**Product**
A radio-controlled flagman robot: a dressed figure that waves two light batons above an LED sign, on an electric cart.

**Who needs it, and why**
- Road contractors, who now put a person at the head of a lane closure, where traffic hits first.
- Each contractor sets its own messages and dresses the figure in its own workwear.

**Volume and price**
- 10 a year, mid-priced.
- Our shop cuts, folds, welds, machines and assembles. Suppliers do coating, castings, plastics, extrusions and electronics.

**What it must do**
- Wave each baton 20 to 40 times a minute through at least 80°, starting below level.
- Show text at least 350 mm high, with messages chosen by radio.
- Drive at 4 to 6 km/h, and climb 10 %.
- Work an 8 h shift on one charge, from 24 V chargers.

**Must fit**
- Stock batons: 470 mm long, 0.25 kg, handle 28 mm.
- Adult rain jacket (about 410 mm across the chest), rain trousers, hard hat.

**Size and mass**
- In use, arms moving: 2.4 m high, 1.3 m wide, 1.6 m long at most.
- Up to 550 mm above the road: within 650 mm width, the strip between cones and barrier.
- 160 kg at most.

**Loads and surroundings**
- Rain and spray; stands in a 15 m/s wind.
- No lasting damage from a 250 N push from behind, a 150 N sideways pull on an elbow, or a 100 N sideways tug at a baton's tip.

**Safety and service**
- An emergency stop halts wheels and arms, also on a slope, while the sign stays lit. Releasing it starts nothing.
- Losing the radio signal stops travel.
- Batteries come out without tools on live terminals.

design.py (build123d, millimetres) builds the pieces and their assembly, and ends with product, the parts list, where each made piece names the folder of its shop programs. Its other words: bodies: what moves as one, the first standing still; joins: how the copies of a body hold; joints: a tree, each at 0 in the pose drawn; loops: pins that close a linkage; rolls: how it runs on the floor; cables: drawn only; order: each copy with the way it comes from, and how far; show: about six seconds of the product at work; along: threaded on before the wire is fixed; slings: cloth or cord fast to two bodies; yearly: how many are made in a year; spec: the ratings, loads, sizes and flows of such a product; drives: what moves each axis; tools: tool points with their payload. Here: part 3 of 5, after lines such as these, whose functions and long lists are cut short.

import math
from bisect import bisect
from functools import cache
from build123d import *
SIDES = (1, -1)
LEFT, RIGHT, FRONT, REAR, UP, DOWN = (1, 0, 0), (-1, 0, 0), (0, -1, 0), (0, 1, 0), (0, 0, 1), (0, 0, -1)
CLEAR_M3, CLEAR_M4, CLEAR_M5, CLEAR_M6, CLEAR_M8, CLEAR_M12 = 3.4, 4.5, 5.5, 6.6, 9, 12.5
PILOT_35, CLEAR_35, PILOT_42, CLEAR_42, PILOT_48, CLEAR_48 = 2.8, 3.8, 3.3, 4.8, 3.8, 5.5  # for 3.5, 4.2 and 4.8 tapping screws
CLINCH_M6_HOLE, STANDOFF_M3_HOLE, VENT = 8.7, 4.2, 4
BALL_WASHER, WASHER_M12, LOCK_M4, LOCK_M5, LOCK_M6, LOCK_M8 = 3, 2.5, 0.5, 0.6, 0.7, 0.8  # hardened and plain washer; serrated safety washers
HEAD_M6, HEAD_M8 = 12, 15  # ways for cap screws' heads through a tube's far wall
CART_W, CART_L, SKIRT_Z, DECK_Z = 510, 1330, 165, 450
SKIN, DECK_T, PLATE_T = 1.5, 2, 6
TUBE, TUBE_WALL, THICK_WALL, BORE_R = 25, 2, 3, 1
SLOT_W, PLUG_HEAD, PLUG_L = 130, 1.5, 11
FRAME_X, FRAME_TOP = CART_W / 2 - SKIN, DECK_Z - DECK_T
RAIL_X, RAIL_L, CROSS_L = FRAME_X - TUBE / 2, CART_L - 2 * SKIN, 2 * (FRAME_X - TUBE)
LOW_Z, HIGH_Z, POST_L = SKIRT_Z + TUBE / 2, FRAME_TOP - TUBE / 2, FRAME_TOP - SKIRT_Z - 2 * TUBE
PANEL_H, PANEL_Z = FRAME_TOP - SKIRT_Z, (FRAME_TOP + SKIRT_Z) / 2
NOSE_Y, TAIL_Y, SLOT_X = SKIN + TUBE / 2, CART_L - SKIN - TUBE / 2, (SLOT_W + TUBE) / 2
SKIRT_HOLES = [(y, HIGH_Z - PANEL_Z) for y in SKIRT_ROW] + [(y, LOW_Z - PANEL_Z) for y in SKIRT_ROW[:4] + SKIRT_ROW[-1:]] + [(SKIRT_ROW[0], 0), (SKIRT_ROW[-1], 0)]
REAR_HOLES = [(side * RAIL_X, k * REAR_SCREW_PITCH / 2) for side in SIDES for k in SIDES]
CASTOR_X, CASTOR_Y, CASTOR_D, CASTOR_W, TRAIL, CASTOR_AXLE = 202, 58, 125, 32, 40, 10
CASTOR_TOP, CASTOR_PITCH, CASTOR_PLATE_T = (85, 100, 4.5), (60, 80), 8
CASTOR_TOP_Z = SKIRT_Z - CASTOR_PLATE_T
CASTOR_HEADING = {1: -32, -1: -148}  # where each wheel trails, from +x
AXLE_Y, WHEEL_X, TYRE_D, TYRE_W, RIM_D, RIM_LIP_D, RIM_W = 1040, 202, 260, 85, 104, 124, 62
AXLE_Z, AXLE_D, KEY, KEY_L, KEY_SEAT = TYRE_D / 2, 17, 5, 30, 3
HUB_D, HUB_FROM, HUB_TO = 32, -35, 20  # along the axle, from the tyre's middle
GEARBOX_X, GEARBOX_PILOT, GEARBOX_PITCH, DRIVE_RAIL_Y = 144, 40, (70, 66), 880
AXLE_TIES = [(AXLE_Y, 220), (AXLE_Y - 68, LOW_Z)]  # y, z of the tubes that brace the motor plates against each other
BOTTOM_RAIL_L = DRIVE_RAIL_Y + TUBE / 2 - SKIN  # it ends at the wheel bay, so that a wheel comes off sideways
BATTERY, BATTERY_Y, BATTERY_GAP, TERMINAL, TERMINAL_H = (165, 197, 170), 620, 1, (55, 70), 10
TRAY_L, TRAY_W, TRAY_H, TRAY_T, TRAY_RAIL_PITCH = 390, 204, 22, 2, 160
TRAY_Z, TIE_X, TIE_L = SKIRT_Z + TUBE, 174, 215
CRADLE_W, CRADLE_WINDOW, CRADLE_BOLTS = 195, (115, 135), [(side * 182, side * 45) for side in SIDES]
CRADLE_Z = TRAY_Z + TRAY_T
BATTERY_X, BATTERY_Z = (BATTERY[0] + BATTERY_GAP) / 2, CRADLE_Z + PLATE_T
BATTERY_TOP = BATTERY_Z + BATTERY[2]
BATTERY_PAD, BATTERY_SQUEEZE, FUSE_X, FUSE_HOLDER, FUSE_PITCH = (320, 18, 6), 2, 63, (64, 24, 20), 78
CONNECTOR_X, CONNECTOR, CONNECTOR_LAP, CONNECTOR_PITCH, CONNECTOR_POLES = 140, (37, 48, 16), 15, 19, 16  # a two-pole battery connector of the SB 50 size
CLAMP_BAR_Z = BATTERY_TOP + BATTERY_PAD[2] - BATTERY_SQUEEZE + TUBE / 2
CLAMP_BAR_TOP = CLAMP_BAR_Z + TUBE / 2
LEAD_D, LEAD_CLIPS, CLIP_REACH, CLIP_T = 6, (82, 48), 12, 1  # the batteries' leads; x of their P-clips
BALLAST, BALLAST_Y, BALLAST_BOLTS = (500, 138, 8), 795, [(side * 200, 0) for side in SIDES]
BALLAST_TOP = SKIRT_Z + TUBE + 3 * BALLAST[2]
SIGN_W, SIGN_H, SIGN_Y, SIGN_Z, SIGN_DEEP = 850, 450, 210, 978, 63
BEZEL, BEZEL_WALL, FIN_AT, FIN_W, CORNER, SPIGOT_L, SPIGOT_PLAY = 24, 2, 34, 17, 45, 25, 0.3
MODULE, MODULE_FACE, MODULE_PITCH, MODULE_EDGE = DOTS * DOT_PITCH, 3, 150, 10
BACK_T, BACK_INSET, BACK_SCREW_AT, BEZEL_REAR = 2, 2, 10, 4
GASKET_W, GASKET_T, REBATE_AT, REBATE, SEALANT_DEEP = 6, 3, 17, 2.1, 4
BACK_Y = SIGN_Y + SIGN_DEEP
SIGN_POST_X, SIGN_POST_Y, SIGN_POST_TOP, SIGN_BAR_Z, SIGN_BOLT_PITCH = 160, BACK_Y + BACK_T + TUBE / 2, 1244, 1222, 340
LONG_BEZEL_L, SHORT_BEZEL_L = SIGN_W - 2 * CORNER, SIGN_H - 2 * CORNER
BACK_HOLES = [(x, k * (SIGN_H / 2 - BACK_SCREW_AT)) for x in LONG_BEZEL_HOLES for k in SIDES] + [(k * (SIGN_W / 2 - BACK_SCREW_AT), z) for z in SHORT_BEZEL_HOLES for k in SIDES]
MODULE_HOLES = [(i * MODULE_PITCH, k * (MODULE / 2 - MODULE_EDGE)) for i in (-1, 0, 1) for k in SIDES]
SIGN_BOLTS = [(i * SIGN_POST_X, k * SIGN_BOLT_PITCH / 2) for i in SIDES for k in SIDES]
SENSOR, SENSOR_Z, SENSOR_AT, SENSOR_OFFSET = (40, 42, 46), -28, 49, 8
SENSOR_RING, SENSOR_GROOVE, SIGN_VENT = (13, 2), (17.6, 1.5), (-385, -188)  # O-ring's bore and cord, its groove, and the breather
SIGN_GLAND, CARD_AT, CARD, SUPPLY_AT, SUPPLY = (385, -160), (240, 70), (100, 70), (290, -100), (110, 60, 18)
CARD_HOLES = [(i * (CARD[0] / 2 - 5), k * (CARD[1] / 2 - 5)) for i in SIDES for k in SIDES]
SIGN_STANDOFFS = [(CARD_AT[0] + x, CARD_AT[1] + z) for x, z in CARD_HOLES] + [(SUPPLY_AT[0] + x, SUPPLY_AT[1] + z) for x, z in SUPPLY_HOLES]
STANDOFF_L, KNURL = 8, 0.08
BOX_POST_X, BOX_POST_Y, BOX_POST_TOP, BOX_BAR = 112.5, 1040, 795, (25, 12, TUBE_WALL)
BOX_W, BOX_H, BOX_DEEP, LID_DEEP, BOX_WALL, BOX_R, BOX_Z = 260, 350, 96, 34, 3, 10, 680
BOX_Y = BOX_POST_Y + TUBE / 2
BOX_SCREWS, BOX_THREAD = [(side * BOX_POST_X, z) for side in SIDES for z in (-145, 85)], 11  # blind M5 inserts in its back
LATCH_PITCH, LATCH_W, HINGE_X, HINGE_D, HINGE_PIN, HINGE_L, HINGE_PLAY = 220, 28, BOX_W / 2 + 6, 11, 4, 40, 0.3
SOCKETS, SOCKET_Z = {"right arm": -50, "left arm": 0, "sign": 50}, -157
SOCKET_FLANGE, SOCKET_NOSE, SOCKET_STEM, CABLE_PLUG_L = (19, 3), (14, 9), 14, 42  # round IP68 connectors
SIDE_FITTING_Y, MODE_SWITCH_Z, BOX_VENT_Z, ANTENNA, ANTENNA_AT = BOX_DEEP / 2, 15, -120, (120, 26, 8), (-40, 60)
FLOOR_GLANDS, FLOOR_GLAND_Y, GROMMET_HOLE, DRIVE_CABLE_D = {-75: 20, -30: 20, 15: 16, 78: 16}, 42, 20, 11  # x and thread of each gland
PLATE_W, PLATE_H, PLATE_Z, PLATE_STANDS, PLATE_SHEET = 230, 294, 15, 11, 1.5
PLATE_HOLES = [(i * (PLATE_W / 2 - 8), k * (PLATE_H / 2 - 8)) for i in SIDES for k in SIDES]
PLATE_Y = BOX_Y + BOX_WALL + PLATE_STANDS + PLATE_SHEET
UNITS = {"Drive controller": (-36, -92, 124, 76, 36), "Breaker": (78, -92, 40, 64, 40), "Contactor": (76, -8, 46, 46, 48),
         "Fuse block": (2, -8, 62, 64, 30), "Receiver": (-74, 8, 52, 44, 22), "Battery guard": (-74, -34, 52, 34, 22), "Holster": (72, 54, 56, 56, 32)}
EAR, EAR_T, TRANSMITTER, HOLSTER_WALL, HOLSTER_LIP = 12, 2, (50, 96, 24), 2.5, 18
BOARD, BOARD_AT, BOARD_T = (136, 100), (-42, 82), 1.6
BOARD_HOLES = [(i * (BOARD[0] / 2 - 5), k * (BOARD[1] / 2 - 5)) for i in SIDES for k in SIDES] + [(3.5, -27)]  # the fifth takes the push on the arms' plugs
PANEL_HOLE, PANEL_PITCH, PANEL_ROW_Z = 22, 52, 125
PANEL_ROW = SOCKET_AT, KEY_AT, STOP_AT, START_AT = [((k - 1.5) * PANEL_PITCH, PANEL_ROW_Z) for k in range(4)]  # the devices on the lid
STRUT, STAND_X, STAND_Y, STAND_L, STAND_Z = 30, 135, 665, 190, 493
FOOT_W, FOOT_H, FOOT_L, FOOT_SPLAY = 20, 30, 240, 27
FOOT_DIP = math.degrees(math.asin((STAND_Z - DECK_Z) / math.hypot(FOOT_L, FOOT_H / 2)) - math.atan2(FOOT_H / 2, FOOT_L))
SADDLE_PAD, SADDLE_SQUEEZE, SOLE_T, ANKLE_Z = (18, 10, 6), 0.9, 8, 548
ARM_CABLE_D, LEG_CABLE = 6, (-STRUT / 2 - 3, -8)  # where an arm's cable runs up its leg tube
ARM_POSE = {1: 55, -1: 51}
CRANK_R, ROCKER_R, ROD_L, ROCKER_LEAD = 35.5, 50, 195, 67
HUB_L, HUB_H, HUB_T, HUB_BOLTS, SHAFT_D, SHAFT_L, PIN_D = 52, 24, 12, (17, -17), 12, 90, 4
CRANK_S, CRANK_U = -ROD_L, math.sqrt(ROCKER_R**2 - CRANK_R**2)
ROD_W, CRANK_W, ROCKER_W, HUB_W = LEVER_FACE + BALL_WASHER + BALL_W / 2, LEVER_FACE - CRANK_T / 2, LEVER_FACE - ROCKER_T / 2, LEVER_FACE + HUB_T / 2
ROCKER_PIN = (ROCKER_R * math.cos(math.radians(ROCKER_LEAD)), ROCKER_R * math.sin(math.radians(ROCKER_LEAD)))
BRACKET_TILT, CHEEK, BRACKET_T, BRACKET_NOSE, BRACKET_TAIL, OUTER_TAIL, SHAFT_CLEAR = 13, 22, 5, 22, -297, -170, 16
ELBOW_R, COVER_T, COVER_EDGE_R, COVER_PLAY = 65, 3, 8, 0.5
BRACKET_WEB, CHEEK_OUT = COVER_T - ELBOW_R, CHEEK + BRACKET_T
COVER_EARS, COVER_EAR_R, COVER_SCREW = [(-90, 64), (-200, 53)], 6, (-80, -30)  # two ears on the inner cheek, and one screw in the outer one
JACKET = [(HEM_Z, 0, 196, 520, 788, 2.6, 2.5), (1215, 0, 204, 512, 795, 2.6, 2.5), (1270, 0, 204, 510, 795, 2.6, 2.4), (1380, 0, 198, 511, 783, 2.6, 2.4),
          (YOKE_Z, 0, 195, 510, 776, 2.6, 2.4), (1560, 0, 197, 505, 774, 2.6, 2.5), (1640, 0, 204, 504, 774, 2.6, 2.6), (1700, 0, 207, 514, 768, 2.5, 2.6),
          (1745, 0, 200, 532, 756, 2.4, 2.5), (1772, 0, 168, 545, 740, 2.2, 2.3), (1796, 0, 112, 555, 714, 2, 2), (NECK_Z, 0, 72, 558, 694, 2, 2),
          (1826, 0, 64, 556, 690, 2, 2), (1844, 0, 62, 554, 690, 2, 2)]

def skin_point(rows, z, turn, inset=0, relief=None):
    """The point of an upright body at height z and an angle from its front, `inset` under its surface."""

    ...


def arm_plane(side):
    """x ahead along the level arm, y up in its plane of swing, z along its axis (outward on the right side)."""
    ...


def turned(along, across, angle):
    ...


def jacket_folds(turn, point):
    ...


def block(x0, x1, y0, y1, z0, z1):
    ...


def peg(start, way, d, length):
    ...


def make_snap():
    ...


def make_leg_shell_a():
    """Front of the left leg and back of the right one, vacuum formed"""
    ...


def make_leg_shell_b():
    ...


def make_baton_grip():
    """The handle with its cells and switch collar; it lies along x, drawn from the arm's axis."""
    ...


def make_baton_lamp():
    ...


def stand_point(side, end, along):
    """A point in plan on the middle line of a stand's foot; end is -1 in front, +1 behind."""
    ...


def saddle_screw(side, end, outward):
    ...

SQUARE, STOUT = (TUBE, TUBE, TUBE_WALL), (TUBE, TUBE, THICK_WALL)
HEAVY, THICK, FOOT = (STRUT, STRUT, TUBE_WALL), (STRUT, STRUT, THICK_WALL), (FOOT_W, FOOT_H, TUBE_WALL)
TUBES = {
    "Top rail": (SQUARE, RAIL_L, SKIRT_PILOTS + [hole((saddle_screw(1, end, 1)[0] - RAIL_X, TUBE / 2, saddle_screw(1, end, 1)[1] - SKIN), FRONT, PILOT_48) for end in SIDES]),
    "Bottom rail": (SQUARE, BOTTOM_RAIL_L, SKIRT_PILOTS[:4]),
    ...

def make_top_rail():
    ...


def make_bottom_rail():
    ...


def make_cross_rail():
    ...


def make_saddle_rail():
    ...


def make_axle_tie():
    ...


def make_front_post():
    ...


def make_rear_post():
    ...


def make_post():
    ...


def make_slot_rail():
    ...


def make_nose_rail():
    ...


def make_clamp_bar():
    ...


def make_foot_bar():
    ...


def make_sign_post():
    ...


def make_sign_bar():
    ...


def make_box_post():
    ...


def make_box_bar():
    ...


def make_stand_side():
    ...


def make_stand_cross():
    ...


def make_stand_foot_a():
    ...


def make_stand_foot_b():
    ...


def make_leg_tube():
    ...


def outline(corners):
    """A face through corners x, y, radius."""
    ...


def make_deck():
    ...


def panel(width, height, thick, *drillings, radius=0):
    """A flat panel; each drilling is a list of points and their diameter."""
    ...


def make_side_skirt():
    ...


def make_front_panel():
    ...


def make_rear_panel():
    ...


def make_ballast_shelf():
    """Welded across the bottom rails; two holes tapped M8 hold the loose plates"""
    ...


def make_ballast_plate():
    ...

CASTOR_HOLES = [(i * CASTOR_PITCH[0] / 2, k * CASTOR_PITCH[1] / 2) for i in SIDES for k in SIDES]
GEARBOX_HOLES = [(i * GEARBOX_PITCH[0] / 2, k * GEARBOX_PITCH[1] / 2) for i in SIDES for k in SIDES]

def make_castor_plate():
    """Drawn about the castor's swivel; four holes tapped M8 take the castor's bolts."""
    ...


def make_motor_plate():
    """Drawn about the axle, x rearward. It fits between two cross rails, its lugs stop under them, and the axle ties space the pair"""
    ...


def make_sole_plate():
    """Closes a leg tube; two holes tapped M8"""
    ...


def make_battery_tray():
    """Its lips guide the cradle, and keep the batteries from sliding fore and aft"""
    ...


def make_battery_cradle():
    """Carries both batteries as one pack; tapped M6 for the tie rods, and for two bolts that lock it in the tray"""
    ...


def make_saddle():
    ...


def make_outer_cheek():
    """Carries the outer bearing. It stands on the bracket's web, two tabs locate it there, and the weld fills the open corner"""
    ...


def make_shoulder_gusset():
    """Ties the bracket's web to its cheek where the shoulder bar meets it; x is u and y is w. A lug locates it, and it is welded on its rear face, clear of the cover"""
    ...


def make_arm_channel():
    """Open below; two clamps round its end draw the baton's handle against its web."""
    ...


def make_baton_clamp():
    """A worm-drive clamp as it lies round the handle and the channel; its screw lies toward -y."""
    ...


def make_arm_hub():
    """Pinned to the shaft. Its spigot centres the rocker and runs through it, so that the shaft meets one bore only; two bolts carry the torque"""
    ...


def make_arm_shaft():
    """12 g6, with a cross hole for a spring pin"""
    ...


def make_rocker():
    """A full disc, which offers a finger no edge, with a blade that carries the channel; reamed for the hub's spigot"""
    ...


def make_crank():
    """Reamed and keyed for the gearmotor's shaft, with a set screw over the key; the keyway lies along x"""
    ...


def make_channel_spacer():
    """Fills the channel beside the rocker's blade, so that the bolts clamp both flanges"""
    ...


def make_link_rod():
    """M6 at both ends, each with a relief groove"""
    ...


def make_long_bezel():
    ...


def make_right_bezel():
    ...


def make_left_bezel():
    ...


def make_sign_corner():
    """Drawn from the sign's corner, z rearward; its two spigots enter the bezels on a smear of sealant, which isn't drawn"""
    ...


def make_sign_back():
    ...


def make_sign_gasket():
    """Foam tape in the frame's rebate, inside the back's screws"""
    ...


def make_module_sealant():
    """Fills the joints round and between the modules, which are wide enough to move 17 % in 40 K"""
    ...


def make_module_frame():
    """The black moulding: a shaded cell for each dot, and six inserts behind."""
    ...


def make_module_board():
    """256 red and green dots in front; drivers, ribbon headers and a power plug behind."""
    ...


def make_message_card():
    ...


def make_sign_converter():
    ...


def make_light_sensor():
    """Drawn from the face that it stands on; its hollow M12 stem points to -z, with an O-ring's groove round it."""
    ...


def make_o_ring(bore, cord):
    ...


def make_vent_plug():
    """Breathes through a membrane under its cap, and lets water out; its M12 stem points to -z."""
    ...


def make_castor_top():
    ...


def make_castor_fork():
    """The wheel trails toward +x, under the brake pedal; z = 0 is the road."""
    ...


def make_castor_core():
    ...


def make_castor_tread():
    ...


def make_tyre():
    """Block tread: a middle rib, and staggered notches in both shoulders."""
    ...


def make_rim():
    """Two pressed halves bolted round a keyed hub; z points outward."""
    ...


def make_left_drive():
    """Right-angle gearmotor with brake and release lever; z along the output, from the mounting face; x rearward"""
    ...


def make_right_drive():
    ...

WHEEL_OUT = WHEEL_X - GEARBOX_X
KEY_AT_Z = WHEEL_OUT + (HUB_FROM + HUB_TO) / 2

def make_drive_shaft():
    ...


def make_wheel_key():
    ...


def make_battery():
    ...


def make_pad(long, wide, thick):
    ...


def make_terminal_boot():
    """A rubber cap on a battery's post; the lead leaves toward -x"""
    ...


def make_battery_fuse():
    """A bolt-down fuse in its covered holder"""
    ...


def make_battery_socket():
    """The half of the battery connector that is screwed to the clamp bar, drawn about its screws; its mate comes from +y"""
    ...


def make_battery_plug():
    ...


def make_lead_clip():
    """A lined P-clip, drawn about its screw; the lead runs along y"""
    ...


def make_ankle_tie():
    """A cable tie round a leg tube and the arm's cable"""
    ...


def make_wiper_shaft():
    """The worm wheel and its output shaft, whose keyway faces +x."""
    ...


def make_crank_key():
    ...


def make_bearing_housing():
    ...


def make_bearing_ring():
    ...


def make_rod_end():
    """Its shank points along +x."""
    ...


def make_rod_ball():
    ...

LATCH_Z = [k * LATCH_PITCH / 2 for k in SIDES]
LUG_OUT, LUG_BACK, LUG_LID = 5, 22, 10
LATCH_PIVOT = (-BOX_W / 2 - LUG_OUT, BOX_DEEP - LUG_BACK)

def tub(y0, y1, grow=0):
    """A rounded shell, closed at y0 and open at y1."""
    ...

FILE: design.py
def make_control_box():
    with BuildPart() as part:
        add(tub(0, BOX_DEEP))
        with BuildSketch(Plane.XZ.offset(-BOX_DEEP)):
            RectangleRounded(BOX_W + 4, BOX_H + 4, BOX_R + 2)
            RectangleRounded(BOX_W - 2, BOX_H - 2, BOX_R - 1, mode=Mode.SUBTRACT)
        extrude(amount=6, dir=FRONT)
        for z in LATCH_Z:
            x, y = LATCH_PIVOT
            for k in SIDES:
                cheek = (HINGE_L - LATCH_W) / 2 - HINGE_PLAY
                add([peg((x, y, z + k * HINGE_L / 2), (0, 0, -k), 9, cheek), block(-BOX_W / 2, x, y - 4.5, y + 4.5, z + k * HINGE_L / 2, z + k * (HINGE_L / 2 - cheek))])
            add(peg((x, y, z - HINGE_L / 2), UP, HINGE_PIN, HINGE_L), mode=Mode.SUBTRACT)
            for z0 in (z - HINGE_L / 2, z + 10):
                add([peg((HINGE_X, BOX_DEEP, z0), UP, HINGE_D, 10), block(BOX_W / 2, HINGE_X + 2, BOX_DEEP - 14, BOX_DEEP, z0, z0 + 10)])
            add(peg((HINGE_X, BOX_DEEP, z - 10), UP, HINGE_D + 1, 20), mode=Mode.SUBTRACT)
            add(peg((HINGE_X, BOX_DEEP, z - HINGE_L / 2), UP, HINGE_PIN, HINGE_L), mode=Mode.SUBTRACT)
        add([peg((x, BOX_WALL, PLATE_Z + z), REAR, 11, PLATE_STANDS) for x, z in PLATE_HOLES] + [peg((x, 1, z), REAR, 13, BOX_THREAD + 1) for x, z in BOX_SCREWS])
        add([peg((x, 1.5, PLATE_Z + z), REAR, PILOT_42, PLATE_STANDS + BOX_WALL) for x, z in PLATE_HOLES], mode=Mode.SUBTRACT)
        add([peg((x, 0, z), REAR, 5, BOX_THREAD) for x, z in BOX_SCREWS] + [peg((x, 0, SOCKET_Z), REAR, CLEAR_M12, BOX_WALL) for x in SOCKETS.values()]
            + [peg((x, FLOOR_GLAND_Y, -BOX_H / 2), UP, d + 0.5, BOX_WALL) for x, d in FLOOR_GLANDS.items()], mode=Mode.SUBTRACT)
        add([peg((BOX_W / 2, SIDE_FITTING_Y, z), RIGHT, CLEAR_M12, BOX_WALL) for z in (MODE_SWITCH_Z, BOX_VENT_Z)] + [peg((*ANTENNA_AT, BOX_H / 2), DOWN, CLEAR_M12, BOX_WALL)],
            mode=Mode.SUBTRACT)
    return part.part


SEAL_W, SEAL_GROOVE, SEAL_SQUEEZE = 2, 2, 0.4


def seal_line():
    with BuildSketch(Plane.XZ.offset(-BOX_DEEP)) as sketch:
        RectangleRounded(BOX_W, BOX_H, BOX_R)
        RectangleRounded(BOX_W - 2 * SEAL_W, BOX_H - 2 * SEAL_W, BOX_R - SEAL_W, mode=Mode.SUBTRACT)
    return sketch.sketch


def make_lid_seal():
    """A rubber cord in the lid's groove, squeezed by the box's rim"""
    with BuildPart() as part:
        extrude(seal_line().moved(Pos(0, -SEAL_SQUEEZE, 0)), amount=SEAL_GROOVE + SEAL_SQUEEZE, dir=REAR)
    return part.part


def make_box_lid():
    top, knuckle = BOX_DEEP + LID_DEEP, HINGE_L / 4 - HINGE_PLAY
    with BuildPart() as part:
        add(tub(top, BOX_DEEP, 1))
        for z in LATCH_Z:
            with BuildSketch(Plane((-BOX_W / 2, BOX_DEEP + LUG_LID, z))):
                Polygon((0, -6), (0, 0), (1 - LUG_OUT, 0), (-LUG_OUT, -0.5), (-LUG_OUT, -6), align=None)
            extrude(amount=LATCH_W / 2, both=True)
            add(peg((HINGE_X, BOX_DEEP, z - HINGE_L / 2 - HINGE_PLAY), UP, HINGE_D + 1, HINGE_L + 2 * HINGE_PLAY), mode=Mode.SUBTRACT)
            add([peg((HINGE_X, BOX_DEEP, z - knuckle), UP, HINGE_D, 2 * knuckle), block(BOX_W / 2, HINGE_X + 2, BOX_DEEP, BOX_DEEP + 14, z - knuckle, z + knuckle)])
            add(peg((HINGE_X, BOX_DEEP, z - 10), UP, HINGE_PIN + HINGE_PLAY, 20), mode=Mode.SUBTRACT)
        extrude(seal_line(), amount=SEAL_GROOVE, dir=REAR, mode=Mode.SUBTRACT)
        add([peg((x, top, z), FRONT, PANEL_HOLE + 0.3, BOX_WALL) for x, z in PANEL_ROW], mode=Mode.SUBTRACT)
    return part.part


def make_latch():
    """Drawn about its pivot on the box; its ramp draws the lid's lug in, and the seal presses it."""
    hook = LUG_BACK + LUG_LID
    with BuildPart() as part:
        with BuildSketch():
            add(outline([(-0.3, 0, 0), (-0.3, hook, 0), (2.5, hook, 0), (LUG_OUT - 1.5, hook + 0.5, 0), (LUG_OUT - 1.5, hook + 4, 1), (-4, hook + 4, 2), (-4, 0, 0)]))
            Circle(4)
            Circle((HINGE_PIN + HINGE_PLAY) / 2, mode=Mode.SUBTRACT)
        extrude(amount=LATCH_W / 2, both=True)
    return part.part


def ears(name):
    _, _, width, height, _ = UNITS[name]
    return [(0, k * (height + EAR) / 2) for k in SIDES] if height > width else [(k * (width + EAR) / 2, 0) for k in SIDES]


UNIT_SCREWS = [(UNITS[name][0] + x, UNITS[name][1] + z) for name in UNITS for x, z in ears(name)]
BOARD_STANDOFFS = [(BOARD_AT[0] - x, BOARD_AT[1] + z) for x, z in BOARD_HOLES]


def make_electrical_plate():
    return panel(PLATE_W, PLATE_H, PLATE_SHEET, (PLATE_HOLES, CLEAR_42), (UNIT_SCREWS, PILOT_42), (BOARD_STANDOFFS, STANDOFF_M3_HOLE), radius=4)


def make_relay_board():
    return panel(*BOARD, BOARD_T, (BOARD_HOLES, 3.2))


TERMINAL_STRIP = 6


def unit(name, fins=0, upper_row=False):
    """A bought electrical unit on two ears, with a row of terminals along the lower edge of its top, and on some a second along the upper edge"""
    _, _, width, height, depth = UNITS[name]
    with BuildPart() as part:
        add(panel(*((width / 2, height + 2 * EAR) if height > width else (width + 2 * EAR, height / 2)), EAR_T, (ears(name), CLEAR_42), radius=3))
        with BuildSketch():
            RectangleRounded(width, height, 3)
        extrude(amount=depth - TERMINAL_STRIP)
        add(block(4 - width / 2, width / 2 - 4, 3 - height / 2, 15 - height / 2, 0, depth))
        if upper_row:
            add(block(4 - width / 2, width / 2 - 4, height / 2 - 15, height / 2 - 3, 0, depth))
        if fins:
            with Locations((0, 9, depth - TERMINAL_STRIP)):
                with GridLocations(width / fins, 1, fins, 1):
                    Box(2, height - 22, 5, align=(Align.CENTER, Align.CENTER, Align.MIN))
    return part.part


def make_drive_controller():
    return unit("Drive controller", fins=14)


def make_breaker():
    return unit("Breaker")


def make_contactor():
    return unit("Contactor", upper_row=True)


def make_fuse_block():
    return unit("Fuse block", upper_row=True)


def make_battery_guard():
    return unit("Battery guard")


def make_receiver():
    return unit("Receiver")


def make_holster():
    """Keeps the transmitter in the box while the cart is parked with its key out; open toward +y"""
    (_, _, width, height, depth), wall = UNITS["Holster"], HOLSTER_WALL
    with BuildPart() as part:
        add(panel(width + 2 * EAR, height / 2, EAR_T, (ears("Holster"), CLEAR_42), radius=3))
        add(panel(width, height, depth, radius=3))
        for floor, top in ((wall, depth - wall), (HOLSTER_LIP, depth)):
            add(block(wall - width / 2, width / 2 - wall, floor - height / 2, height, wall, top), mode=Mode.SUBTRACT)
    return part.part


def make_transmitter():
    """The handset: a thumb pad for travel, and buttons for the arms and the message; it stands on y = 0"""
    wide, long, thick = TRANSMITTER
    with BuildPart() as part:
        with BuildSketch():
            RectangleRounded(wide, long, 8, align=(Align.CENTER, Align.MIN))
        extrude(amount=thick)
        fillet(part.edges().filter_by(Plane.XY), 3)
        with BuildSketch(Plane.XY.offset(thick)):
            with Locations((0, long - 22)):
                Circle(14)
            with Locations((0, long / 3)):
                with GridLocations(18, 18, 2, 2):
                    Circle(5)
        extrude(amount=2)
    return part.part


SMALL_STEM, MODE_SWITCH_L = 12, 20


def make_antenna():
    """A flat antenna on the box's roof; its M12 stem points to -z."""
    long, wide, high = ANTENNA
    with BuildPart() as part:
        with BuildSketch():
            SlotOverall(long, wide)
        extrude(amount=high)
        fillet(part.faces().sort_by(Axis.Z)[-1].edges(), 4)
        add(peg((0, 0, 0), DOWN, 12, SMALL_STEM))
    return part.part


def make_mode_switch():
    """A sealed two-pole key switch: radio, wave unattended, or stop; the key comes out in each. Its M12 stem and its contacts point to -z."""
    with BuildPart() as part:
        add([peg((0, 0, 0), DOWN, 12, SMALL_STEM), peg((0, 0, 0), DOWN, 10, MODE_SWITCH_L), peg((0, 0, 0), UP, 22, 6), block(-2.5, 2.5, -10, 10, 6, 14)])
    return part.part


def make_cable_socket():
    """Drawn from the wall that it sits in: the threaded nose points to +z, the M12 stem to -z."""
    with BuildPart() as part:
        add([peg((0, 0, 0), DOWN, 12, SOCKET_STEM), peg((0, 0, 0), UP, *SOCKET_FLANGE), peg((0, 0, SOCKET_FLANGE[1]), UP, *SOCKET_NOSE)])
    return part.part


def make_cable_plug():
    """Coupling ring, body and cable grip, drawn from the socket's flange."""
    (nose, deep), ring, grip = SOCKET_NOSE, SOCKET_FLANGE[0] / 2, ARM_CABLE_D / 2
    with BuildPart() as part:
        with BuildSketch(Plane.XZ):
            Polygon((nose / 2, 0), (ring, 0), (ring, 14), (ring - 2, 15), (ring - 2, CABLE_PLUG_L - 12), (ring - 1, CABLE_PLUG_L - 12), (ring - 1, CABLE_PLUG_L - 4),
                    (grip + 2, CABLE_PLUG_L), (grip, CABLE_PLUG_L), (grip, CABLE_PLUG_L - 12), (0, CABLE_PLUG_L - 12), (0, deep), (nose / 2, deep), align=None)
        revolve(axis=Axis.Z)
    return part.part


PANEL_STEM = 36


def panel_device(profile):
    """A device for a 22 mm hole: its profile stands on the panel's face, its threaded stem points to -z"""
    with BuildPart() as part:
        with BuildSketch(Plane.XZ):
            Polygon((0, -PANEL_STEM), (9, -PANEL_STEM), (9, -16), (PANEL_HOLE / 2, -16), (PANEL_HOLE / 2, 0), *profile, (0, profile[-1][1]), align=None)
        revolve(axis=Axis.Z)
    return part.part


def make_stop_button():
    return panel_device([(15, 0), (15, 7), (10, 7), (10, 14), (20, 16), (20, 22), (12, 27)])


def make_start_button():
    """Its button lies below a guard ring, so that nothing that leans on the lid presses it."""
    return panel_device([(15, 0), (15, 10), (12, 10), (12, 7)])


def make_key_switch():
    with BuildPart() as part:
        add(panel_device([(15, 0), (15, 5), (10, 7), (10, 12)]))
        add(block(-1.5, 1.5, -10, 10, 12, 30))
    return part.part


def make_charging_socket():
    return panel_device([(15, 0), (15, 3), (12, 3), (12, 10)])


# ---------------------------------------------------------------- Standard parts

HEADS = {"ISO4017": {6: (10, 4), 8: (13, 5.3)}, "ISO4762": {5: (8.5, 5), 6: (10, 6), 8: (13, 8)},
         "ISO7380": {6: (10.5, 3.3)}, "ISO7045": {3: (5.6, 2.4), 4: (8, 3.1)}, "TAPPING": {3.5: (6.6, 2.9), 4.2: (8, 3.5), 4.8: (9.1, 4)}}
NUTS = {"ISO4035": {6: (10, 3, 3), 12: (18, 6, 6), 16: (24, 8, 8)}, "ISO7040": {6: (10, 5.2, 7), 12: (18, 10.8, 14.4)}, "RING": {20: (26, 6, 6), 22: (28, 6, 6)}}


def make_screw(standard, d, length):
    across, high = HEADS[standard][d]
    point = (0.4 * d, 0.8 * d) if standard == "TAPPING" else (0.1 * d, 0.1 * d)
    with BuildPart() as part:
        with BuildSketch(Plane.XZ):
            Polygon((0, -length), (d / 2 - point[0], -length), (d / 2, point[1] - length), (d / 2, 0), (0, 0), align=None)
            if standard == "ISO4762":
                Rectangle(across / 2, high, align=(Align.MIN, Align.MIN))
            elif standard != "ISO4017":
                Polygon((0, 0), (across / 2, 0), (across / 2, 0.4 * high), (0.42 * across, 0.72 * high), (0.28 * across, high), (0, high), align=None)
        revolve(axis=Axis.Z)
        with BuildSketch(Plane.XY.offset(high)):
            if standard.startswith(("TAPPING", "ISO7045")):
                Rectangle(d, 0.2 * d)
                Rectangle(0.2 * d, d)
            else:
                RegularPolygon(across / 2 if standard == "ISO4017" else 0.4 * d if standard == "ISO4762" else d / 3, 6, major_radius=False)
        extrude(amount=-high) if standard == "ISO4017" else extrude(amount=-0.55 * high, mode=Mode.SUBTRACT)
    return part.part


def make_nut(standard, d):
    flats, high, total = NUTS[standard][d]
    with BuildPart() as part:
        with BuildSketch():
            RegularPolygon(flats / 2, 6, major_radius=False)
        extrude(amount=high)
        add(peg((0, 0, 0), UP, 0.9 * flats, total))
        Hole(d / 2)
    return part.part

def make_sleeve_part(bore, *steps, blind=None):
    """A round part from steps of diameter, from z, to z; a blind bore runs from z to z."""
    with BuildPart() as part:
        for d, z0, z1 in steps:
            add(peg((0, 0, z0), UP, d, z1 - z0))
        if blind:
            add(peg((0, 0, blind[0]), UP, bore, blind[1] - blind[0]), mode=Mode.SUBTRACT)
        elif bore:
            Hole(bore / 2)
    return part.part


def make_pin(d, z0, z1):
    with BuildPart() as part:
        add(peg((0, 0, z0), UP, d, z1 - z0))
        chamfer(part.edges().filter_by(GeomType.CIRCLE), min(d / 10, 0.6))
    return part.part


def make_end_plug(w, h, wall):
    """A ribbed insert for a tube's open end, which lies at z = 0; its stem points to -z."""
    inside = (w - 2 * wall + 0.06, h - 2 * wall + 0.06)
    with BuildPart() as part:
        with BuildSketch():
            RectangleRounded(w - 1, h - 1, BORE_R + wall)
        extrude(amount=PLUG_HEAD)
        with BuildSketch():
            RectangleRounded(*inside, 1.1)
            RectangleRounded(inside[0] - 3, inside[1] - 3, 1, mode=Mode.SUBTRACT)
        extrude(amount=-PLUG_L)
    return part.part


GLANDS = {12: (15, 16.7, 22, 6.5), 16: (19, 21.2, 25, 9), 20: (24, 26.5, 28, DRIVE_CABLE_D)}  # across flats, cap, height, bore


def make_gland(d):
    flats, cap, high, bore = GLANDS[d]
    with BuildPart() as part:
        with BuildSketch(Plane.XZ):
            Polygon((bore / 2, -8), (d / 2, -8), (d / 2, 5.5), (cap / 2, 5.5), (cap / 2, high - 5), (0.36 * cap, high), (bore / 2, high), align=None)
        revolve(axis=Axis.Z)
        with BuildSketch():
            RegularPolygon(flats / 2, 6, major_radius=False)
            Circle(bore / 2, mode=Mode.SUBTRACT)
        extrude(amount=3.5)
    return part.part


# ---------------------------------------------------------------- Places


def at(origin, z=UP, x=None):
    """A place from its origin and the directions of its z and x."""
    return Plane(origin, x or (LEFT if abs(Vector(z).X) < 0.5 else REAR), z).location


def outward(side):
    return (side, 0, 0)


def across(length, y, z):
    """A tube that lies across the cart, centred."""
    return at((-length / 2, y, z), LEFT, REAR)


def foot(side, end):
    splay, dip = math.radians(FOOT_SPLAY), math.radians(FOOT_DIP)
    way = Vector(side * math.sin(splay) * math.cos(dip), end * math.cos(splay) * math.cos(dip), -math.sin(dip))
    return at((*stand_point(side, end, 0), STAND_Z), way, Vector(UP).cross(way).normalized())


def tube_ends(name, y, z):
    """Both ends of a tube that lies across the cart."""
    return [at((side * TUBES[name][1] / 2, y, z), outward(side), REAR) for side in SIDES]


def castor(side):
    return Location((side * CASTOR_X, CASTOR_Y, 0), (0, 0, CASTOR_HEADING[side]))


def castor_wheel(side):
    return castor(side) * at((TRAIL, 0, CASTOR_D / 2), REAR)


def on_axle(side, out=0):
    return at((side * (GEARBOX_X + out), AXLE_Y, AXLE_Z), outward(side), (0, side, 0))


def on_arm(side, s=0, u=0, w=0, angle=0, facing=0):
    """A place in an arm's plane; facing +1 turns its z outward, -1 inward."""
    return arm_plane(side).location * Location((s, u, -side * w), (0, 0, angle)) * Rot(180 * (facing == side), 0, 0)


def on_bracket(side, s=0, u=0, w=0, angle=0, facing=0):
    return on_arm(side, *turned(s, u, -BRACKET_TILT), w, angle - BRACKET_TILT, facing)


def on_lever(side, r=0, n=0, w=0, facing=0):
    """A place on the arm itself, r along it and n above its middle line."""
    return on_arm(side, *turned(r, n, ARM_POSE[side]), w, ARM_POSE[side], facing)


def linkage(side):
    """The crank's angle, its pin, the rocker's pin and the rod's angle."""
    s, u = turned(*ROCKER_PIN, ARM_POSE[side])
    reach = math.hypot(s - CRANK_S, u - CRANK_U)
    crank = math.degrees(math.atan2(u - CRANK_U, s - CRANK_S) + math.acos((CRANK_R**2 + reach**2 - ROD_L**2) / (2 * CRANK_R * reach)))
    ds, du = turned(CRANK_R, 0, crank)
    pin = (CRANK_S + ds, CRANK_U + du)
    return crank, pin, (s, u), math.degrees(math.atan2(u - pin[1], s - pin[0]))


def on_crank(side, r=0, w=0, facing=0):
    """A place r along the crank; its x lies along the key."""
    angle = linkage(side)[0]
    s, u = turned(r, 0, angle)
    return on_arm(side, CRANK_S + s, CRANK_U + u, w, angle - 90, facing)


def on_pin(side, end, w):
    """A place on the crank's pin (end 0) or the rocker's, facing outward."""
    return on_lever(side, *ROCKER_PIN, w, 1) if end else on_crank(side, CRANK_R, w, 1)


def cover_seats(side, above):
    return [on_bracket(side, *point, w + COVER_T + above, facing=1) for point, w in [*[(ear, -CHEEK) for ear in COVER_EARS], (COVER_SCREW, CHEEK_OUT)]]


def on_jacket(z, angle=0, above=0):
    """A place on the jacket's surface, its z outward."""
    here, beside, higher = (skin_point(JACKET, z + dz, math.radians(angle + turn), -above, jacket_folds) for dz, turn in ((0, 0), (0, 1), (2, 0)))
    return at(here, (beside - here).cross(higher - here), beside - here)


def on_rod(side, along, back=False):
    _, pin, _, angle = linkage(side)
    s, u = turned(along, 0, angle)
    return on_arm(side, pin[0] + s, pin[1] + u, ROD_W, angle + 180 * back)


def sign_corner(i, k):
    return at((i * SIGN_W / 2, SIGN_Y, SIGN_Z + k * SIGN_H / 2), REAR, (-i, 0, 0) if i * k < 0 else (0, 0, -k))


def on_sign(x, z, y, way=REAR):
    return at((x, y, SIGN_Z + z), way, LEFT if way == FRONT else RIGHT)


def on_box(x, z, y, way=REAR):
    return at((x, BOX_Y + y, BOX_Z + z), way, LEFT if way == FRONT else RIGHT)


def on_plate(x, z, above=0, way=REAR):
    return on_box(x, PLATE_Z + z, PLATE_Y - BOX_Y + above, way)


def on_box_side(z, way=LEFT):
    """On the outside of the hinges' wall, or facing inward on its inside."""
    return at((BOX_W / 2 - BOX_WALL * (way == RIGHT), BOX_Y + SIDE_FITTING_Y, BOX_Z + z), way)


def on_battery(side):
    return Location((side * BATTERY_X, BATTERY_Y, BATTERY_Z), (0, 0, 90 - 90 * side))


CORNERS = [(i, k) for i in SIDES for k in SIDES]
BACK_FACE, BOX_TOP, MOTOR_SEAT = BACK_Y + BACK_T, BOX_DEEP + LID_DEEP, -CHEEK_OUT
ALONG_X = at((0, 0, 0), LEFT, REAR)
BLIND_NUT, BLIND_STANDOFF = (-1.4, 7.8), (1.5, STANDOFF_L)
BATTERY_PLUG_Y = BATTERY_Y + CONNECTOR[1] - CONNECTOR_LAP
CLIP_Y, CLIP_Z = saddle_screw(1, 1, -1)[1], FRAME_TOP - TUBE
SENSOR_PLACE = at((SIGN_W / 2, SIGN_Y + SENSOR_AT, SIGN_Z + SENSOR_Z), LEFT, REAR)

if __name__ == "__main__":
    screw_42_short, screw_42, screw_42_long, screw_48 = (make_screw("TAPPING", *size) for size in ((4.2, 9.5), (4.2, 13), (4.2, 16), (4.8, 13)))
    screw_35, screw_m3, screw_m4, cover_screw = make_screw("TAPPING", 3.5, 22), make_screw("ISO7045", 3, 6), make_screw("ISO7045", 4, 10), make_screw("ISO7045", 4, 8)
    bolt_m6, set_screw, key_screw = {length: make_screw("ISO4017", 6, length) for length in (10, 16, 20)}, make_pin(4, -4, 0), make_pin(5, -8, 0)
    box_bolt, sign_bolt, sole_bolt, ball_pin = (make_screw("ISO4762", *size) for size in ((5, 12), (6, 12), (8, 12), (6, 25)))
    drive_bolt, castor_bolt, ballast_bolt = (make_screw("ISO4017", 8, length) for length in (20, 12, 25))
    hub_bolt, channel_bolt = (make_screw("ISO7380", 6, length) for length in (25, 45))
    lock_washer = {d: make_sleeve_part(bore, (outside, 0, thick)) for d, bore, outside, thick in ((4, 4.3, 7, LOCK_M4), (5, 5.3, 9, LOCK_M5), (6, 6.4, 10, LOCK_M6), (8, 8.4, 13, LOCK_M8))}
    locknut = {d: make_nut("ISO7040", d) for d in (6, 12)}
    thin_nut = {d: make_nut("ISO4035", d) for d in (6, 12, 16)}
    ring_nut, gland = {d: make_nut("RING", d) for d in (20, PANEL_HOLE)}, {d: make_gland(d) for d in GLANDS}
    ball_washer, washer_m12 = make_sleeve_part(6.4, (17, 0, BALL_WASHER)), make_sleeve_part(13, (24, 0, WASHER_M12))
    cable_socket, cable_plug, vent_plug, baton_clamp, snap = make_cable_socket(), make_cable_plug(), make_vent_plug(), make_baton_clamp(), make_snap()
    standoff = make_sleeve_part(3, (STANDOFF_M3_HOLE, 0, STANDOFF_L))
    blind_standoff = make_sleeve_part(3, (STANDOFF_M3_HOLE + KNURL, 0, BACK_T), (STANDOFF_M3_HOLE, BACK_T, STANDOFF_L), blind=BLIND_STANDOFF)
    clinch_nut = make_sleeve_part(6, (CLINCH_M6_HOLE + KNURL, BLIND_NUT[0], 0), (11, 0, 4.3), (7.8, 4.3, 9.6), blind=BLIND_NUT)
    grommet = make_sleeve_part(DRIVE_CABLE_D + 1, (GROMMET_HOLE + 1.5, -2, 0), (GROMMET_HOLE, 0, DECK_T), (GROMMET_HOLE + 6, DECK_T, DECK_T + 2))
    tie_rod, cross_pin = make_pin(6, -TIE_L, 0), make_sleeve_part(2.4, (PIN_D + 0.04, 0, HUB_H))
    hole_plug = make_sleeve_part(HEAD_M6 - 2.5, (HEAD_M6 + 0.06, -5, 0), (HEAD_M6 + 2, 0, 1), blind=(-5, 0))
    hinge_pin = make_sleeve_part(0, (HINGE_PIN + 0.04, 0, HINGE_L), (HINGE_PIN + 2.5, HINGE_L, HINGE_L + 1.2))
    axle_tie, terminal_boot, lead_clip, saddle_pad, ankle_tie = make_axle_tie(), make_terminal_boot(), make_lead_clip(), make_pad(*SADDLE_PAD), make_ankle_tie()
    top_rail, bottom_rail, cross_rail, front_post, rear_post, post = make_top_rail(), make_bottom_rail(), make_cross_rail(), make_front_post(), make_rear_post(), make_post()
    slot_rail, nose_rail, foot_bar, sign_post, box_post = make_slot_rail(), make_nose_rail(), make_foot_bar(), make_sign_post(), make_box_post()
    side_skirt, front_panel, castor_plate, motor_plate, battery = make_side_skirt(), make_front_panel(), make_castor_plate(), make_motor_plate(), make_battery()
    ballast_plate = make_ballast_plate()
    castor_top, castor_fork, castor_core, castor_tread = make_castor_top(), make_castor_fork(), make_castor_core(), make_castor_tread()
    drive_shaft, wheel_key, rim, tyre = make_drive_shaft(), make_wheel_key(), make_rim(), make_tyre()
    stand_side, stand_cross, foot_a, foot_b, saddle = make_stand_side(), make_stand_cross(), make_stand_foot_a(), make_stand_foot_b(), make_saddle()
    sole_plate, leg_tube, wiper_shaft, crank, crank_key, channel_spacer = make_sole_plate(), make_leg_tube(), make_wiper_shaft(), make_crank(), make_crank_key(), make_channel_spacer()
    rod_end, rod_ball, link_rod, rocker, arm_hub, arm_shaft = make_rod_end(), make_rod_ball(), make_link_rod(), make_rocker(), make_arm_hub(), make_arm_shaft()
    arm_channel, bearing_housing, bearing_ring, baton_grip, baton_lamp = make_arm_channel(), make_bearing_housing(), make_bearing_ring(), make_baton_grip(), make_baton_lamp()
    long_bezel, corner, module_frame, module_board, latch = make_long_bezel(), make_sign_corner(), make_module_frame(), make_module_board(), make_latch()
    saddle_rail, outer_cheek, shoulder_gusset, leg_shell_a, leg_shell_b = make_saddle_rail(), make_outer_cheek(), make_shoulder_gusset(), make_leg_shell_a(), make_leg_shell_b()
    square_plug, stout_plug, flat_plug, stand_plug, foot_plug = (make_end_plug(*size) for size in (SQUARE, STOUT, BOX_BAR, HEAVY, FOOT))
    low_top, stand_top = SKIRT_Z + TUBE, DECK_Z + TUBE

    assembly = Compound(children=[
        Location((0, 0, FRAME_TOP)) * make_deck(),  # Deck-1
        *[at((side * RAIL_X, (CART_L + side * RAIL_L) / 2, HIGH_Z), (0, -side, 0), outward(side)) * top_rail for side in SIDES],  # Top rail
        *[at((side * RAIL_X, SKIN, LOW_Z), REAR, outward(side)) * bottom_rail for side in SIDES],  # Bottom rail
        *[across(CROSS_L, y, HIGH_Z) * cross_rail for y in (NOSE_Y, SIGN_POST_Y, STAND_Y, BOX_POST_Y, TAIL_Y)],  # Cross rail
        *[across(CROSS_L, saddle_screw(1, end, -1)[1], HIGH_Z) * saddle_rail for end in SIDES],  # Saddle rail
        *[across(CROSS_L, y, LOW_Z) * cross_rail for y in (BATTERY_Y - TRAY_RAIL_PITCH / 2, BATTERY_Y + TRAY_RAIL_PITCH / 2, DRIVE_RAIL_Y, TAIL_Y)],  # Cross rail
        *[at((side * RAIL_X, NOSE_Y, low_top), UP, outward(side)) * front_post for side in SIDES],  # Front post
        *[Location((side * RAIL_X, TAIL_Y, SKIRT_Z)) * rear_post for side in SIDES],  # Rear post
        *[at((side * x, y, low_top), UP, REAR) * post for x, y in ((SLOT_X, NOSE_Y), (RAIL_X, SIGN_POST_Y), (RAIL_X, DRIVE_RAIL_Y)) for side in SIDES],  # Post
        *[at((side * SLOT_X, SKIN, LOW_Z), REAR, DOWN) * slot_rail for side in SIDES],  # Slot rail
        *[at((side * (SLOT_X + TUBE / 2), NOSE_Y, LOW_Z), outward(side), REAR) * nose_rail for side in SIDES],  # Nose rail
        *[at((side * CASTOR_X, CASTOR_Y, SKIRT_Z - (1 + side) * CASTOR_PLATE_T / 2), (0, 0, side), outward(side)) * castor_plate for side in SIDES],  # Castor plate
        *[at((side * (GEARBOX_X + PLATE_T / 2) - PLATE_T / 2, AXLE_Y, AXLE_Z), LEFT, REAR) * motor_plate for side in SIDES],  # Motor plate
        *[across(2 * GEARBOX_X, y, z) * axle_tie for y, z in AXLE_TIES],  # Axle tie
        Location((0, BATTERY_Y, TRAY_Z)) * make_battery_tray(),  # Battery tray-1
        Location((0, BALLAST_Y, low_top)) * make_ballast_shelf(),  # Ballast shelf-1
        *[Location((0, BALLAST_Y, low_top + k * BALLAST[2])) * ballast_plate for k in (1, 2)],  # Ballast plate
        *[Location((x, BALLAST_Y + y, BALLAST_TOP)) * lock_washer[8] for x, y in BALLAST_BOLTS],  # Ballast washer
        *[Location((x, BALLAST_Y + y, BALLAST_TOP + LOCK_M8)) * ballast_bolt for x, y in BALLAST_BOLTS],  # Ballast bolt
        *[at((side * (CART_W + SLOT_W) / 4, SKIN, PANEL_Z), FRONT) * front_panel for side in SIDES],  # Front panel
        *[across(TUBES["Foot bar"][1], y, DECK_Z + TUBE / 2) * foot_bar for y in (SIGN_POST_Y, BOX_POST_Y)],  # Foot bar
        *[Location((side * SIGN_POST_X, SIGN_POST_Y, stand_top)) * sign_post for side in SIDES],  # Sign post
        across(TUBES["Sign bar"][1], SIGN_POST_Y, SIGN_BAR_Z) * make_sign_bar(),  # Sign bar-1
        *[Location((side * BOX_POST_X, BOX_POST_Y, stand_top)) * box_post for side in SIDES],  # Box post
        across(TUBES["Box bar"][1], BOX_POST_Y, BOX_POST_TOP - BOX_BAR[1] / 2) * make_box_bar(),  # Box bar-1
        *[at((side * (FRAME_X + SKIN / 2) - SKIN / 2, CART_L / 2, PANEL_Z), LEFT, REAR) * side_skirt for side in SIDES],  # Side skirt
        *[at((side * CART_W / 2, CART_L / 2 + y, PANEL_Z + z), outward(side)) * screw_42_short for side in SIDES for y, z in SKIRT_HOLES],  # Skirt screw
        at((0, CART_L - SKIN, PANEL_Z), REAR, RIGHT) * make_rear_panel(),  # Rear panel-1
        *[at((x, CART_L, PANEL_Z + z), REAR) * screw_42_short for x, z in REAR_HOLES],  # Rear screw
        *[Location((x, BOX_Y + FLOOR_GLAND_Y, FRAME_TOP)) * grommet for x in FLOOR_GLANDS],  # Grommet
        *[end * stout_plug for y in (SIGN_POST_Y, BOX_POST_Y) for end in tube_ends("Foot bar", y, DECK_Z + TUBE / 2)],  # Stout plug
        *[Location((side * SIGN_POST_X, SIGN_POST_Y, SIGN_POST_TOP)) * stout_plug for side in SIDES],  # Stout plug
        *[at((side * RAIL_X, SKIN + BOTTOM_RAIL_L, LOW_Z), REAR) * square_plug for side in SIDES],  # Square plug
        *[end * square_plug for end in tube_ends("Clamp bar", BATTERY_Y, CLAMP_BAR_Z)],  # Square plug
        *[end * flat_plug for end in tube_ends("Box bar", BOX_POST_Y, BOX_POST_TOP - BOX_BAR[1] / 2)],  # Flat plug

        *[Location((side * CASTOR_X, CASTOR_Y, 0)) * castor_top for side in SIDES],  # Castor top
        *[castor(side) * castor_fork for side in SIDES],  # Castor fork
        *[castor_wheel(side) * castor_core for side in SIDES],  # Castor core
        *[castor_wheel(side) * castor_tread for side in SIDES],  # Castor tread
        *[at((side * CASTOR_X + x, CASTOR_Y + y, CASTOR_TOP_Z - CASTOR_TOP[2]), DOWN) * lock_washer[8] for side in SIDES for x, y in CASTOR_HOLES],  # Castor washer
        *[at((side * CASTOR_X + x, CASTOR_Y + y, CASTOR_TOP_Z - CASTOR_TOP[2] - LOCK_M8), DOWN) * castor_bolt for side in SIDES for x, y in CASTOR_HOLES],  # Castor bolt
        on_axle(1) * make_left_drive(),  # Left drive-1
        on_axle(-1) * make_right_drive(),  # Right drive-1
        on_axle(1) * drive_shaft,  # Left drive shaft-1
        on_axle(-1) * drive_shaft,  # Right drive shaft-1
        *[on_axle(side, PLATE_T) * Pos(x, y) * lock_washer[8] for side in SIDES for x, y in GEARBOX_HOLES],  # Drive washer
        *[on_axle(side, PLATE_T + LOCK_M8) * Pos(x, y) * drive_bolt for side in SIDES for x, y in GEARBOX_HOLES],  # Drive bolt
        *[on_axle(side, KEY_AT_Z) * Pos(AXLE_D / 2 - KEY_SEAT, 0) * wheel_key for side in SIDES],  # Wheel key
        *[on_axle(side, WHEEL_OUT) * rim for side in SIDES],  # Rim
        *[on_axle(side, WHEEL_OUT) * tyre for side in SIDES],  # Tyre
        *[on_axle(side, WHEEL_OUT + HUB_TO) * washer_m12 for side in SIDES],  # Wheel washer
        *[on_axle(side, WHEEL_OUT + HUB_TO + WASHER_M12) * locknut[12] for side in SIDES],  # Wheel nut
        Location((0, BATTERY_Y, CRADLE_Z)) * make_battery_cradle(),  # Battery cradle-1
        *[at((x, BATTERY_Y + y, TRAY_Z), DOWN) * lock_washer[6] for x, y in CRADLE_BOLTS],  # Cradle washer
        *[at((x, BATTERY_Y + y, TRAY_Z - LOCK_M6), DOWN) * bolt_m6[10] for x, y in CRADLE_BOLTS],  # Cradle bolt
        *[on_battery(side) * battery for side in SIDES],  # Battery
        *[on_battery(side) * Pos(TERMINAL[0], k * TERMINAL[1], BATTERY[2]) * terminal_boot for side, k in CORNERS],  # Terminal boot
        across(TRAY_L, BATTERY_Y, CLAMP_BAR_Z) * make_clamp_bar(),  # Clamp bar-1
        Location((0, BATTERY_Y, BATTERY_TOP - BATTERY_SQUEEZE)) * make_pad(*BATTERY_PAD),  # Battery pad-1
        Location((FUSE_X, BATTERY_Y, CLAMP_BAR_TOP)) * make_battery_fuse(),  # Battery fuse-1
        *[Location((FUSE_X + k * FUSE_PITCH / 2, BATTERY_Y, CLAMP_BAR_TOP + EAR_T)) * screw_42_short for k in SIDES],  # Holder screw
        Location((CONNECTOR_X, BATTERY_Y, CLAMP_BAR_TOP)) * make_battery_socket(),  # Battery socket-1
        Location((CONNECTOR_X, BATTERY_PLUG_Y, CLAMP_BAR_TOP)) * make_battery_plug(),  # Battery plug-1
        *[Location((CONNECTOR_X + k * CONNECTOR_PITCH / 2, BATTERY_Y, CLAMP_BAR_TOP + CONNECTOR[2])) * screw_35 for k in SIDES],  # Connector screw
        *[at((x - CLIP_REACH, CLIP_Y, CLIP_Z), DOWN) * lead_clip for x in LEAD_CLIPS],  # Lead clip
        *[at((x - CLIP_REACH, CLIP_Y, CLIP_Z - CLIP_T), DOWN) * screw_42_short for x in LEAD_CLIPS],  # Clip screw
        *[Location((side * TIE_X, BATTERY_Y, CRADLE_Z + TIE_L)) * tie_rod for side in SIDES],  # Tie rod
        *[at((side * TIE_X, BATTERY_Y, BATTERY_Z), UP, REAR) * thin_nut[6] for side in SIDES],  # Cradle nut
        *[Location((side * TIE_X, BATTERY_Y, CLAMP_BAR_TOP)) * locknut[6] for side in SIDES],  # Tie nut

        Location((0, BOX_Y, BOX_Z)) * make_control_box(),  # Control box-1
        Location((0, BOX_Y, BOX_Z)) * make_box_lid(),  # Box lid-1
        Location((0, BOX_Y, BOX_Z)) * make_lid_seal(),  # Lid seal-1
        *[Location((x, BOX_Y + y, BOX_Z + z - HINGE_L / 2)) * hinge_pin for x, y in ((HINGE_X, BOX_DEEP), LATCH_PIVOT) for z in LATCH_Z],  # Hinge pin
        *[Location((LATCH_PIVOT[0], BOX_Y + LATCH_PIVOT[1], BOX_Z + z)) * latch for z in LATCH_Z],  # Latch
        *[on_box(x, z, -TUBE_WALL, FRONT) * lock_washer[5] for x, z in BOX_SCREWS],  # Box washer
        *[on_box(x, z, -TUBE_WALL - LOCK_M5, FRONT) * box_bolt for x, z in BOX_SCREWS],  # Box screw
        *[on_box(SOCKETS[name], SOCKET_Z, 0, FRONT) * cable_socket for name in ("left arm", "right arm")],  # Arm socket
        *[on_box(SOCKETS[name], SOCKET_Z, -SOCKET_FLANGE[1], FRONT) * cable_plug for name in ("left arm", "right arm")],  # Arm plug
        on_box(SOCKETS["sign"], SOCKET_Z, 0, FRONT) * cable_socket,  # Sign socket-1
        on_box(SOCKETS["sign"], SOCKET_Z, -SOCKET_FLANGE[1], FRONT) * cable_plug,  # Sign plug-1
        *[on_box(x, SOCKET_Z, BOX_WALL) * thin_nut[12] for x in SOCKETS.values()],  # Socket nut
        on_sign(*SIGN_GLAND, BACK_FACE) * gland[12],  # Small gland-1
        on_sign(*SIGN_GLAND, BACK_Y, FRONT) * thin_nut[12],  # Small gland nut-1
        *[on_box(x, -BOX_H / 2, FLOOR_GLAND_Y, DOWN) * gland[16] for x, d in FLOOR_GLANDS.items() if d == 16],  # Large gland
        *[on_box(x, BOX_WALL - BOX_H / 2, FLOOR_GLAND_Y, UP) * thin_nut[16] for x, d in FLOOR_GLANDS.items() if d == 16],  # Large gland nut
        *[on_box(x, -BOX_H / 2, FLOOR_GLAND_Y, DOWN) * gland[20] for x, d in FLOOR_GLANDS.items() if d == 20],  # Drive gland
        *[on_box(x, BOX_WALL - BOX_H / 2, FLOOR_GLAND_Y, UP) * ring_nut[20] for x, d in FLOOR_GLANDS.items() if d == 20],  # Drive gland nut
        on_box_side(MODE_SWITCH_Z) * make_mode_switch(),  # Mode switch-1
        on_box_side(MODE_SWITCH_Z, RIGHT) * thin_nut[12],  # Switch nut-1
        *[place * vent_plug for place in (on_box_side(BOX_VENT_Z), on_sign(*SIGN_VENT, BACK_FACE))],  # Vent plug
        *[place * thin_nut[12] for place in (on_box_side(BOX_VENT_Z, RIGHT), on_sign(*SIGN_VENT, BACK_Y, FRONT))],  # Vent nut
        on_box(ANTENNA_AT[0], BOX_H / 2, ANTENNA_AT[1], UP) * make_antenna(),  # Antenna-1
        on_box(ANTENNA_AT[0], BOX_H / 2 - BOX_WALL, ANTENNA_AT[1], DOWN) * thin_nut[12],  # Antenna nut-1
        on_plate(0, 0, 0, FRONT) * make_electrical_plate(),  # Electrical plate-1
        *[on_plate(x, z) * screw_42 for x, z in PLATE_HOLES],  # Plate screw
        on_plate(*UNITS["Drive controller"][:2]) * make_drive_controller(),  # Drive controller-1
        on_plate(*UNITS["Breaker"][:2]) * make_breaker(),  # Breaker-1
        on_plate(*UNITS["Contactor"][:2]) * make_contactor(),  # Contactor-1
        on_plate(*UNITS["Fuse block"][:2]) * make_fuse_block(),  # Fuse block-1
        on_plate(*UNITS["Receiver"][:2]) * make_receiver(),  # Receiver-1
        on_plate(*UNITS["Battery guard"][:2]) * make_battery_guard(),  # Battery guard-1
        on_plate(*UNITS["Holster"][:2]) * make_holster(),  # Holster-1
        on_plate(*UNITS["Holster"][:2], HOLSTER_WALL) * Pos(0, HOLSTER_WALL - UNITS["Holster"][3] / 2) * make_transmitter(),  # Transmitter-1
        *[on_plate(x, z, EAR_T) * screw_42_short for x, z in UNIT_SCREWS],  # Unit screw
        *[on_plate(x, z, -PLATE_SHEET) * standoff for x, z in BOARD_STANDOFFS],  # Board standoff
        on_plate(*BOARD_AT, STANDOFF_L - PLATE_SHEET) * make_relay_board(),  # Relay board-1
        *[on_plate(x, z, STANDOFF_L - PLATE_SHEET + BOARD_T) * screw_m3 for x, z in BOARD_STANDOFFS],  # Board screw
        on_box(*STOP_AT, BOX_TOP) * make_stop_button(),  # Stop button-1
        on_box(*START_AT, BOX_TOP) * make_start_button(),  # Start button-1
        on_box(*KEY_AT, BOX_TOP) * make_key_switch(),  # Key switch-1
        on_box(*SOCKET_AT, BOX_TOP) * make_charging_socket(),  # Charging socket-1
        *[on_box(x, z, BOX_TOP - BOX_WALL, FRONT) * ring_nut[PANEL_HOLE] for x, z in PANEL_ROW],  # Ring nut

        *[at((-k * LONG_BEZEL_L / 2, SIGN_Y, SIGN_Z + k * SIGN_H / 2), (k, 0, 0), (0, 0, -k)) * long_bezel for k in SIDES],  # Long bezel
        at((SIGN_W / 2, SIGN_Y, SIGN_Z + SHORT_BEZEL_L / 2), DOWN, RIGHT) * make_left_bezel(),  # Left bezel-1
        at((-SIGN_W / 2, SIGN_Y, SIGN_Z - SHORT_BEZEL_L / 2), UP, LEFT) * make_right_bezel(),  # Right bezel-1
        *[sign_corner(i, k) * corner for i, k in CORNERS],  # Sign corner
        *[on_sign(side * MODULE / 2, 0, SIGN_Y) * module_frame for side in SIDES],  # Module frame
        *[on_sign(side * MODULE / 2, 0, SIGN_Y) * module_board for side in SIDES],  # Module board
        *[on_sign(side * MODULE / 2 + x, z, SIGN_Y + FIN_AT + BEZEL_WALL) * screw_m4 for side in SIDES for x, z in MODULE_HOLES],  # Module screw

        SENSOR_PLACE * make_light_sensor(),  # Light sensor-1
        SENSOR_PLACE * Pos(0, 0, SENSOR_GROOVE[1] / 2) * make_o_ring(*SENSOR_RING),  # Sensor O-ring-1
        SENSOR_PLACE * at((0, 0, -BEZEL), DOWN, REAR) * thin_nut[12],  # Sensor nut-1
        on_sign(0, 0, SIGN_Y) * make_module_sealant(),  # Module sealant-1
        on_sign(0, 0, BACK_Y - REBATE) * make_sign_gasket(),  # Sign gasket-1
        on_sign(0, 0, BACK_FACE, FRONT) * make_sign_back(),  # Sign back-1
        *[on_sign(x, z, BACK_FACE) * screw_42_long for x, z in BACK_HOLES],  # Back screw
        *[on_sign(x, z, BACK_Y, FRONT) * clinch_nut for x, z in SIGN_BOLTS],  # Clinch nut
        *[on_sign(x, z, BACK_FACE, FRONT) * blind_standoff for x, z in SIGN_STANDOFFS],  # Sign standoff
        on_sign(*CARD_AT, BACK_FACE - STANDOFF_L, FRONT) * make_message_card(),  # Message card-1
        on_sign(*SUPPLY_AT, BACK_FACE - STANDOFF_L, FRONT) * make_sign_converter(),  # Sign converter-1
        *[on_sign(x, z, BACK_FACE - STANDOFF_L - (BOARD_T if k < len(CARD_HOLES) else EAR_T), FRONT) * screw_m3 for k, (x, z) in enumerate(SIGN_STANDOFFS)],  # Card screw
        *[on_sign(x, z, BACK_FACE + THICK_WALL) * lock_washer[6] for x, z in SIGN_BOLTS],  # Sign washer
        *[on_sign(x, z, BACK_FACE + THICK_WALL + LOCK_M6) * sign_bolt for x, z in SIGN_BOLTS],  # Sign bolt
        *[on_box(x, z, -TUBE, FRONT) * hole_plug for x, z in BOX_SCREWS],  # Hole plug
        *[on_sign(x, z, BACK_FACE + TUBE) * hole_plug for x, z in SIGN_BOLTS],  # Hole plug
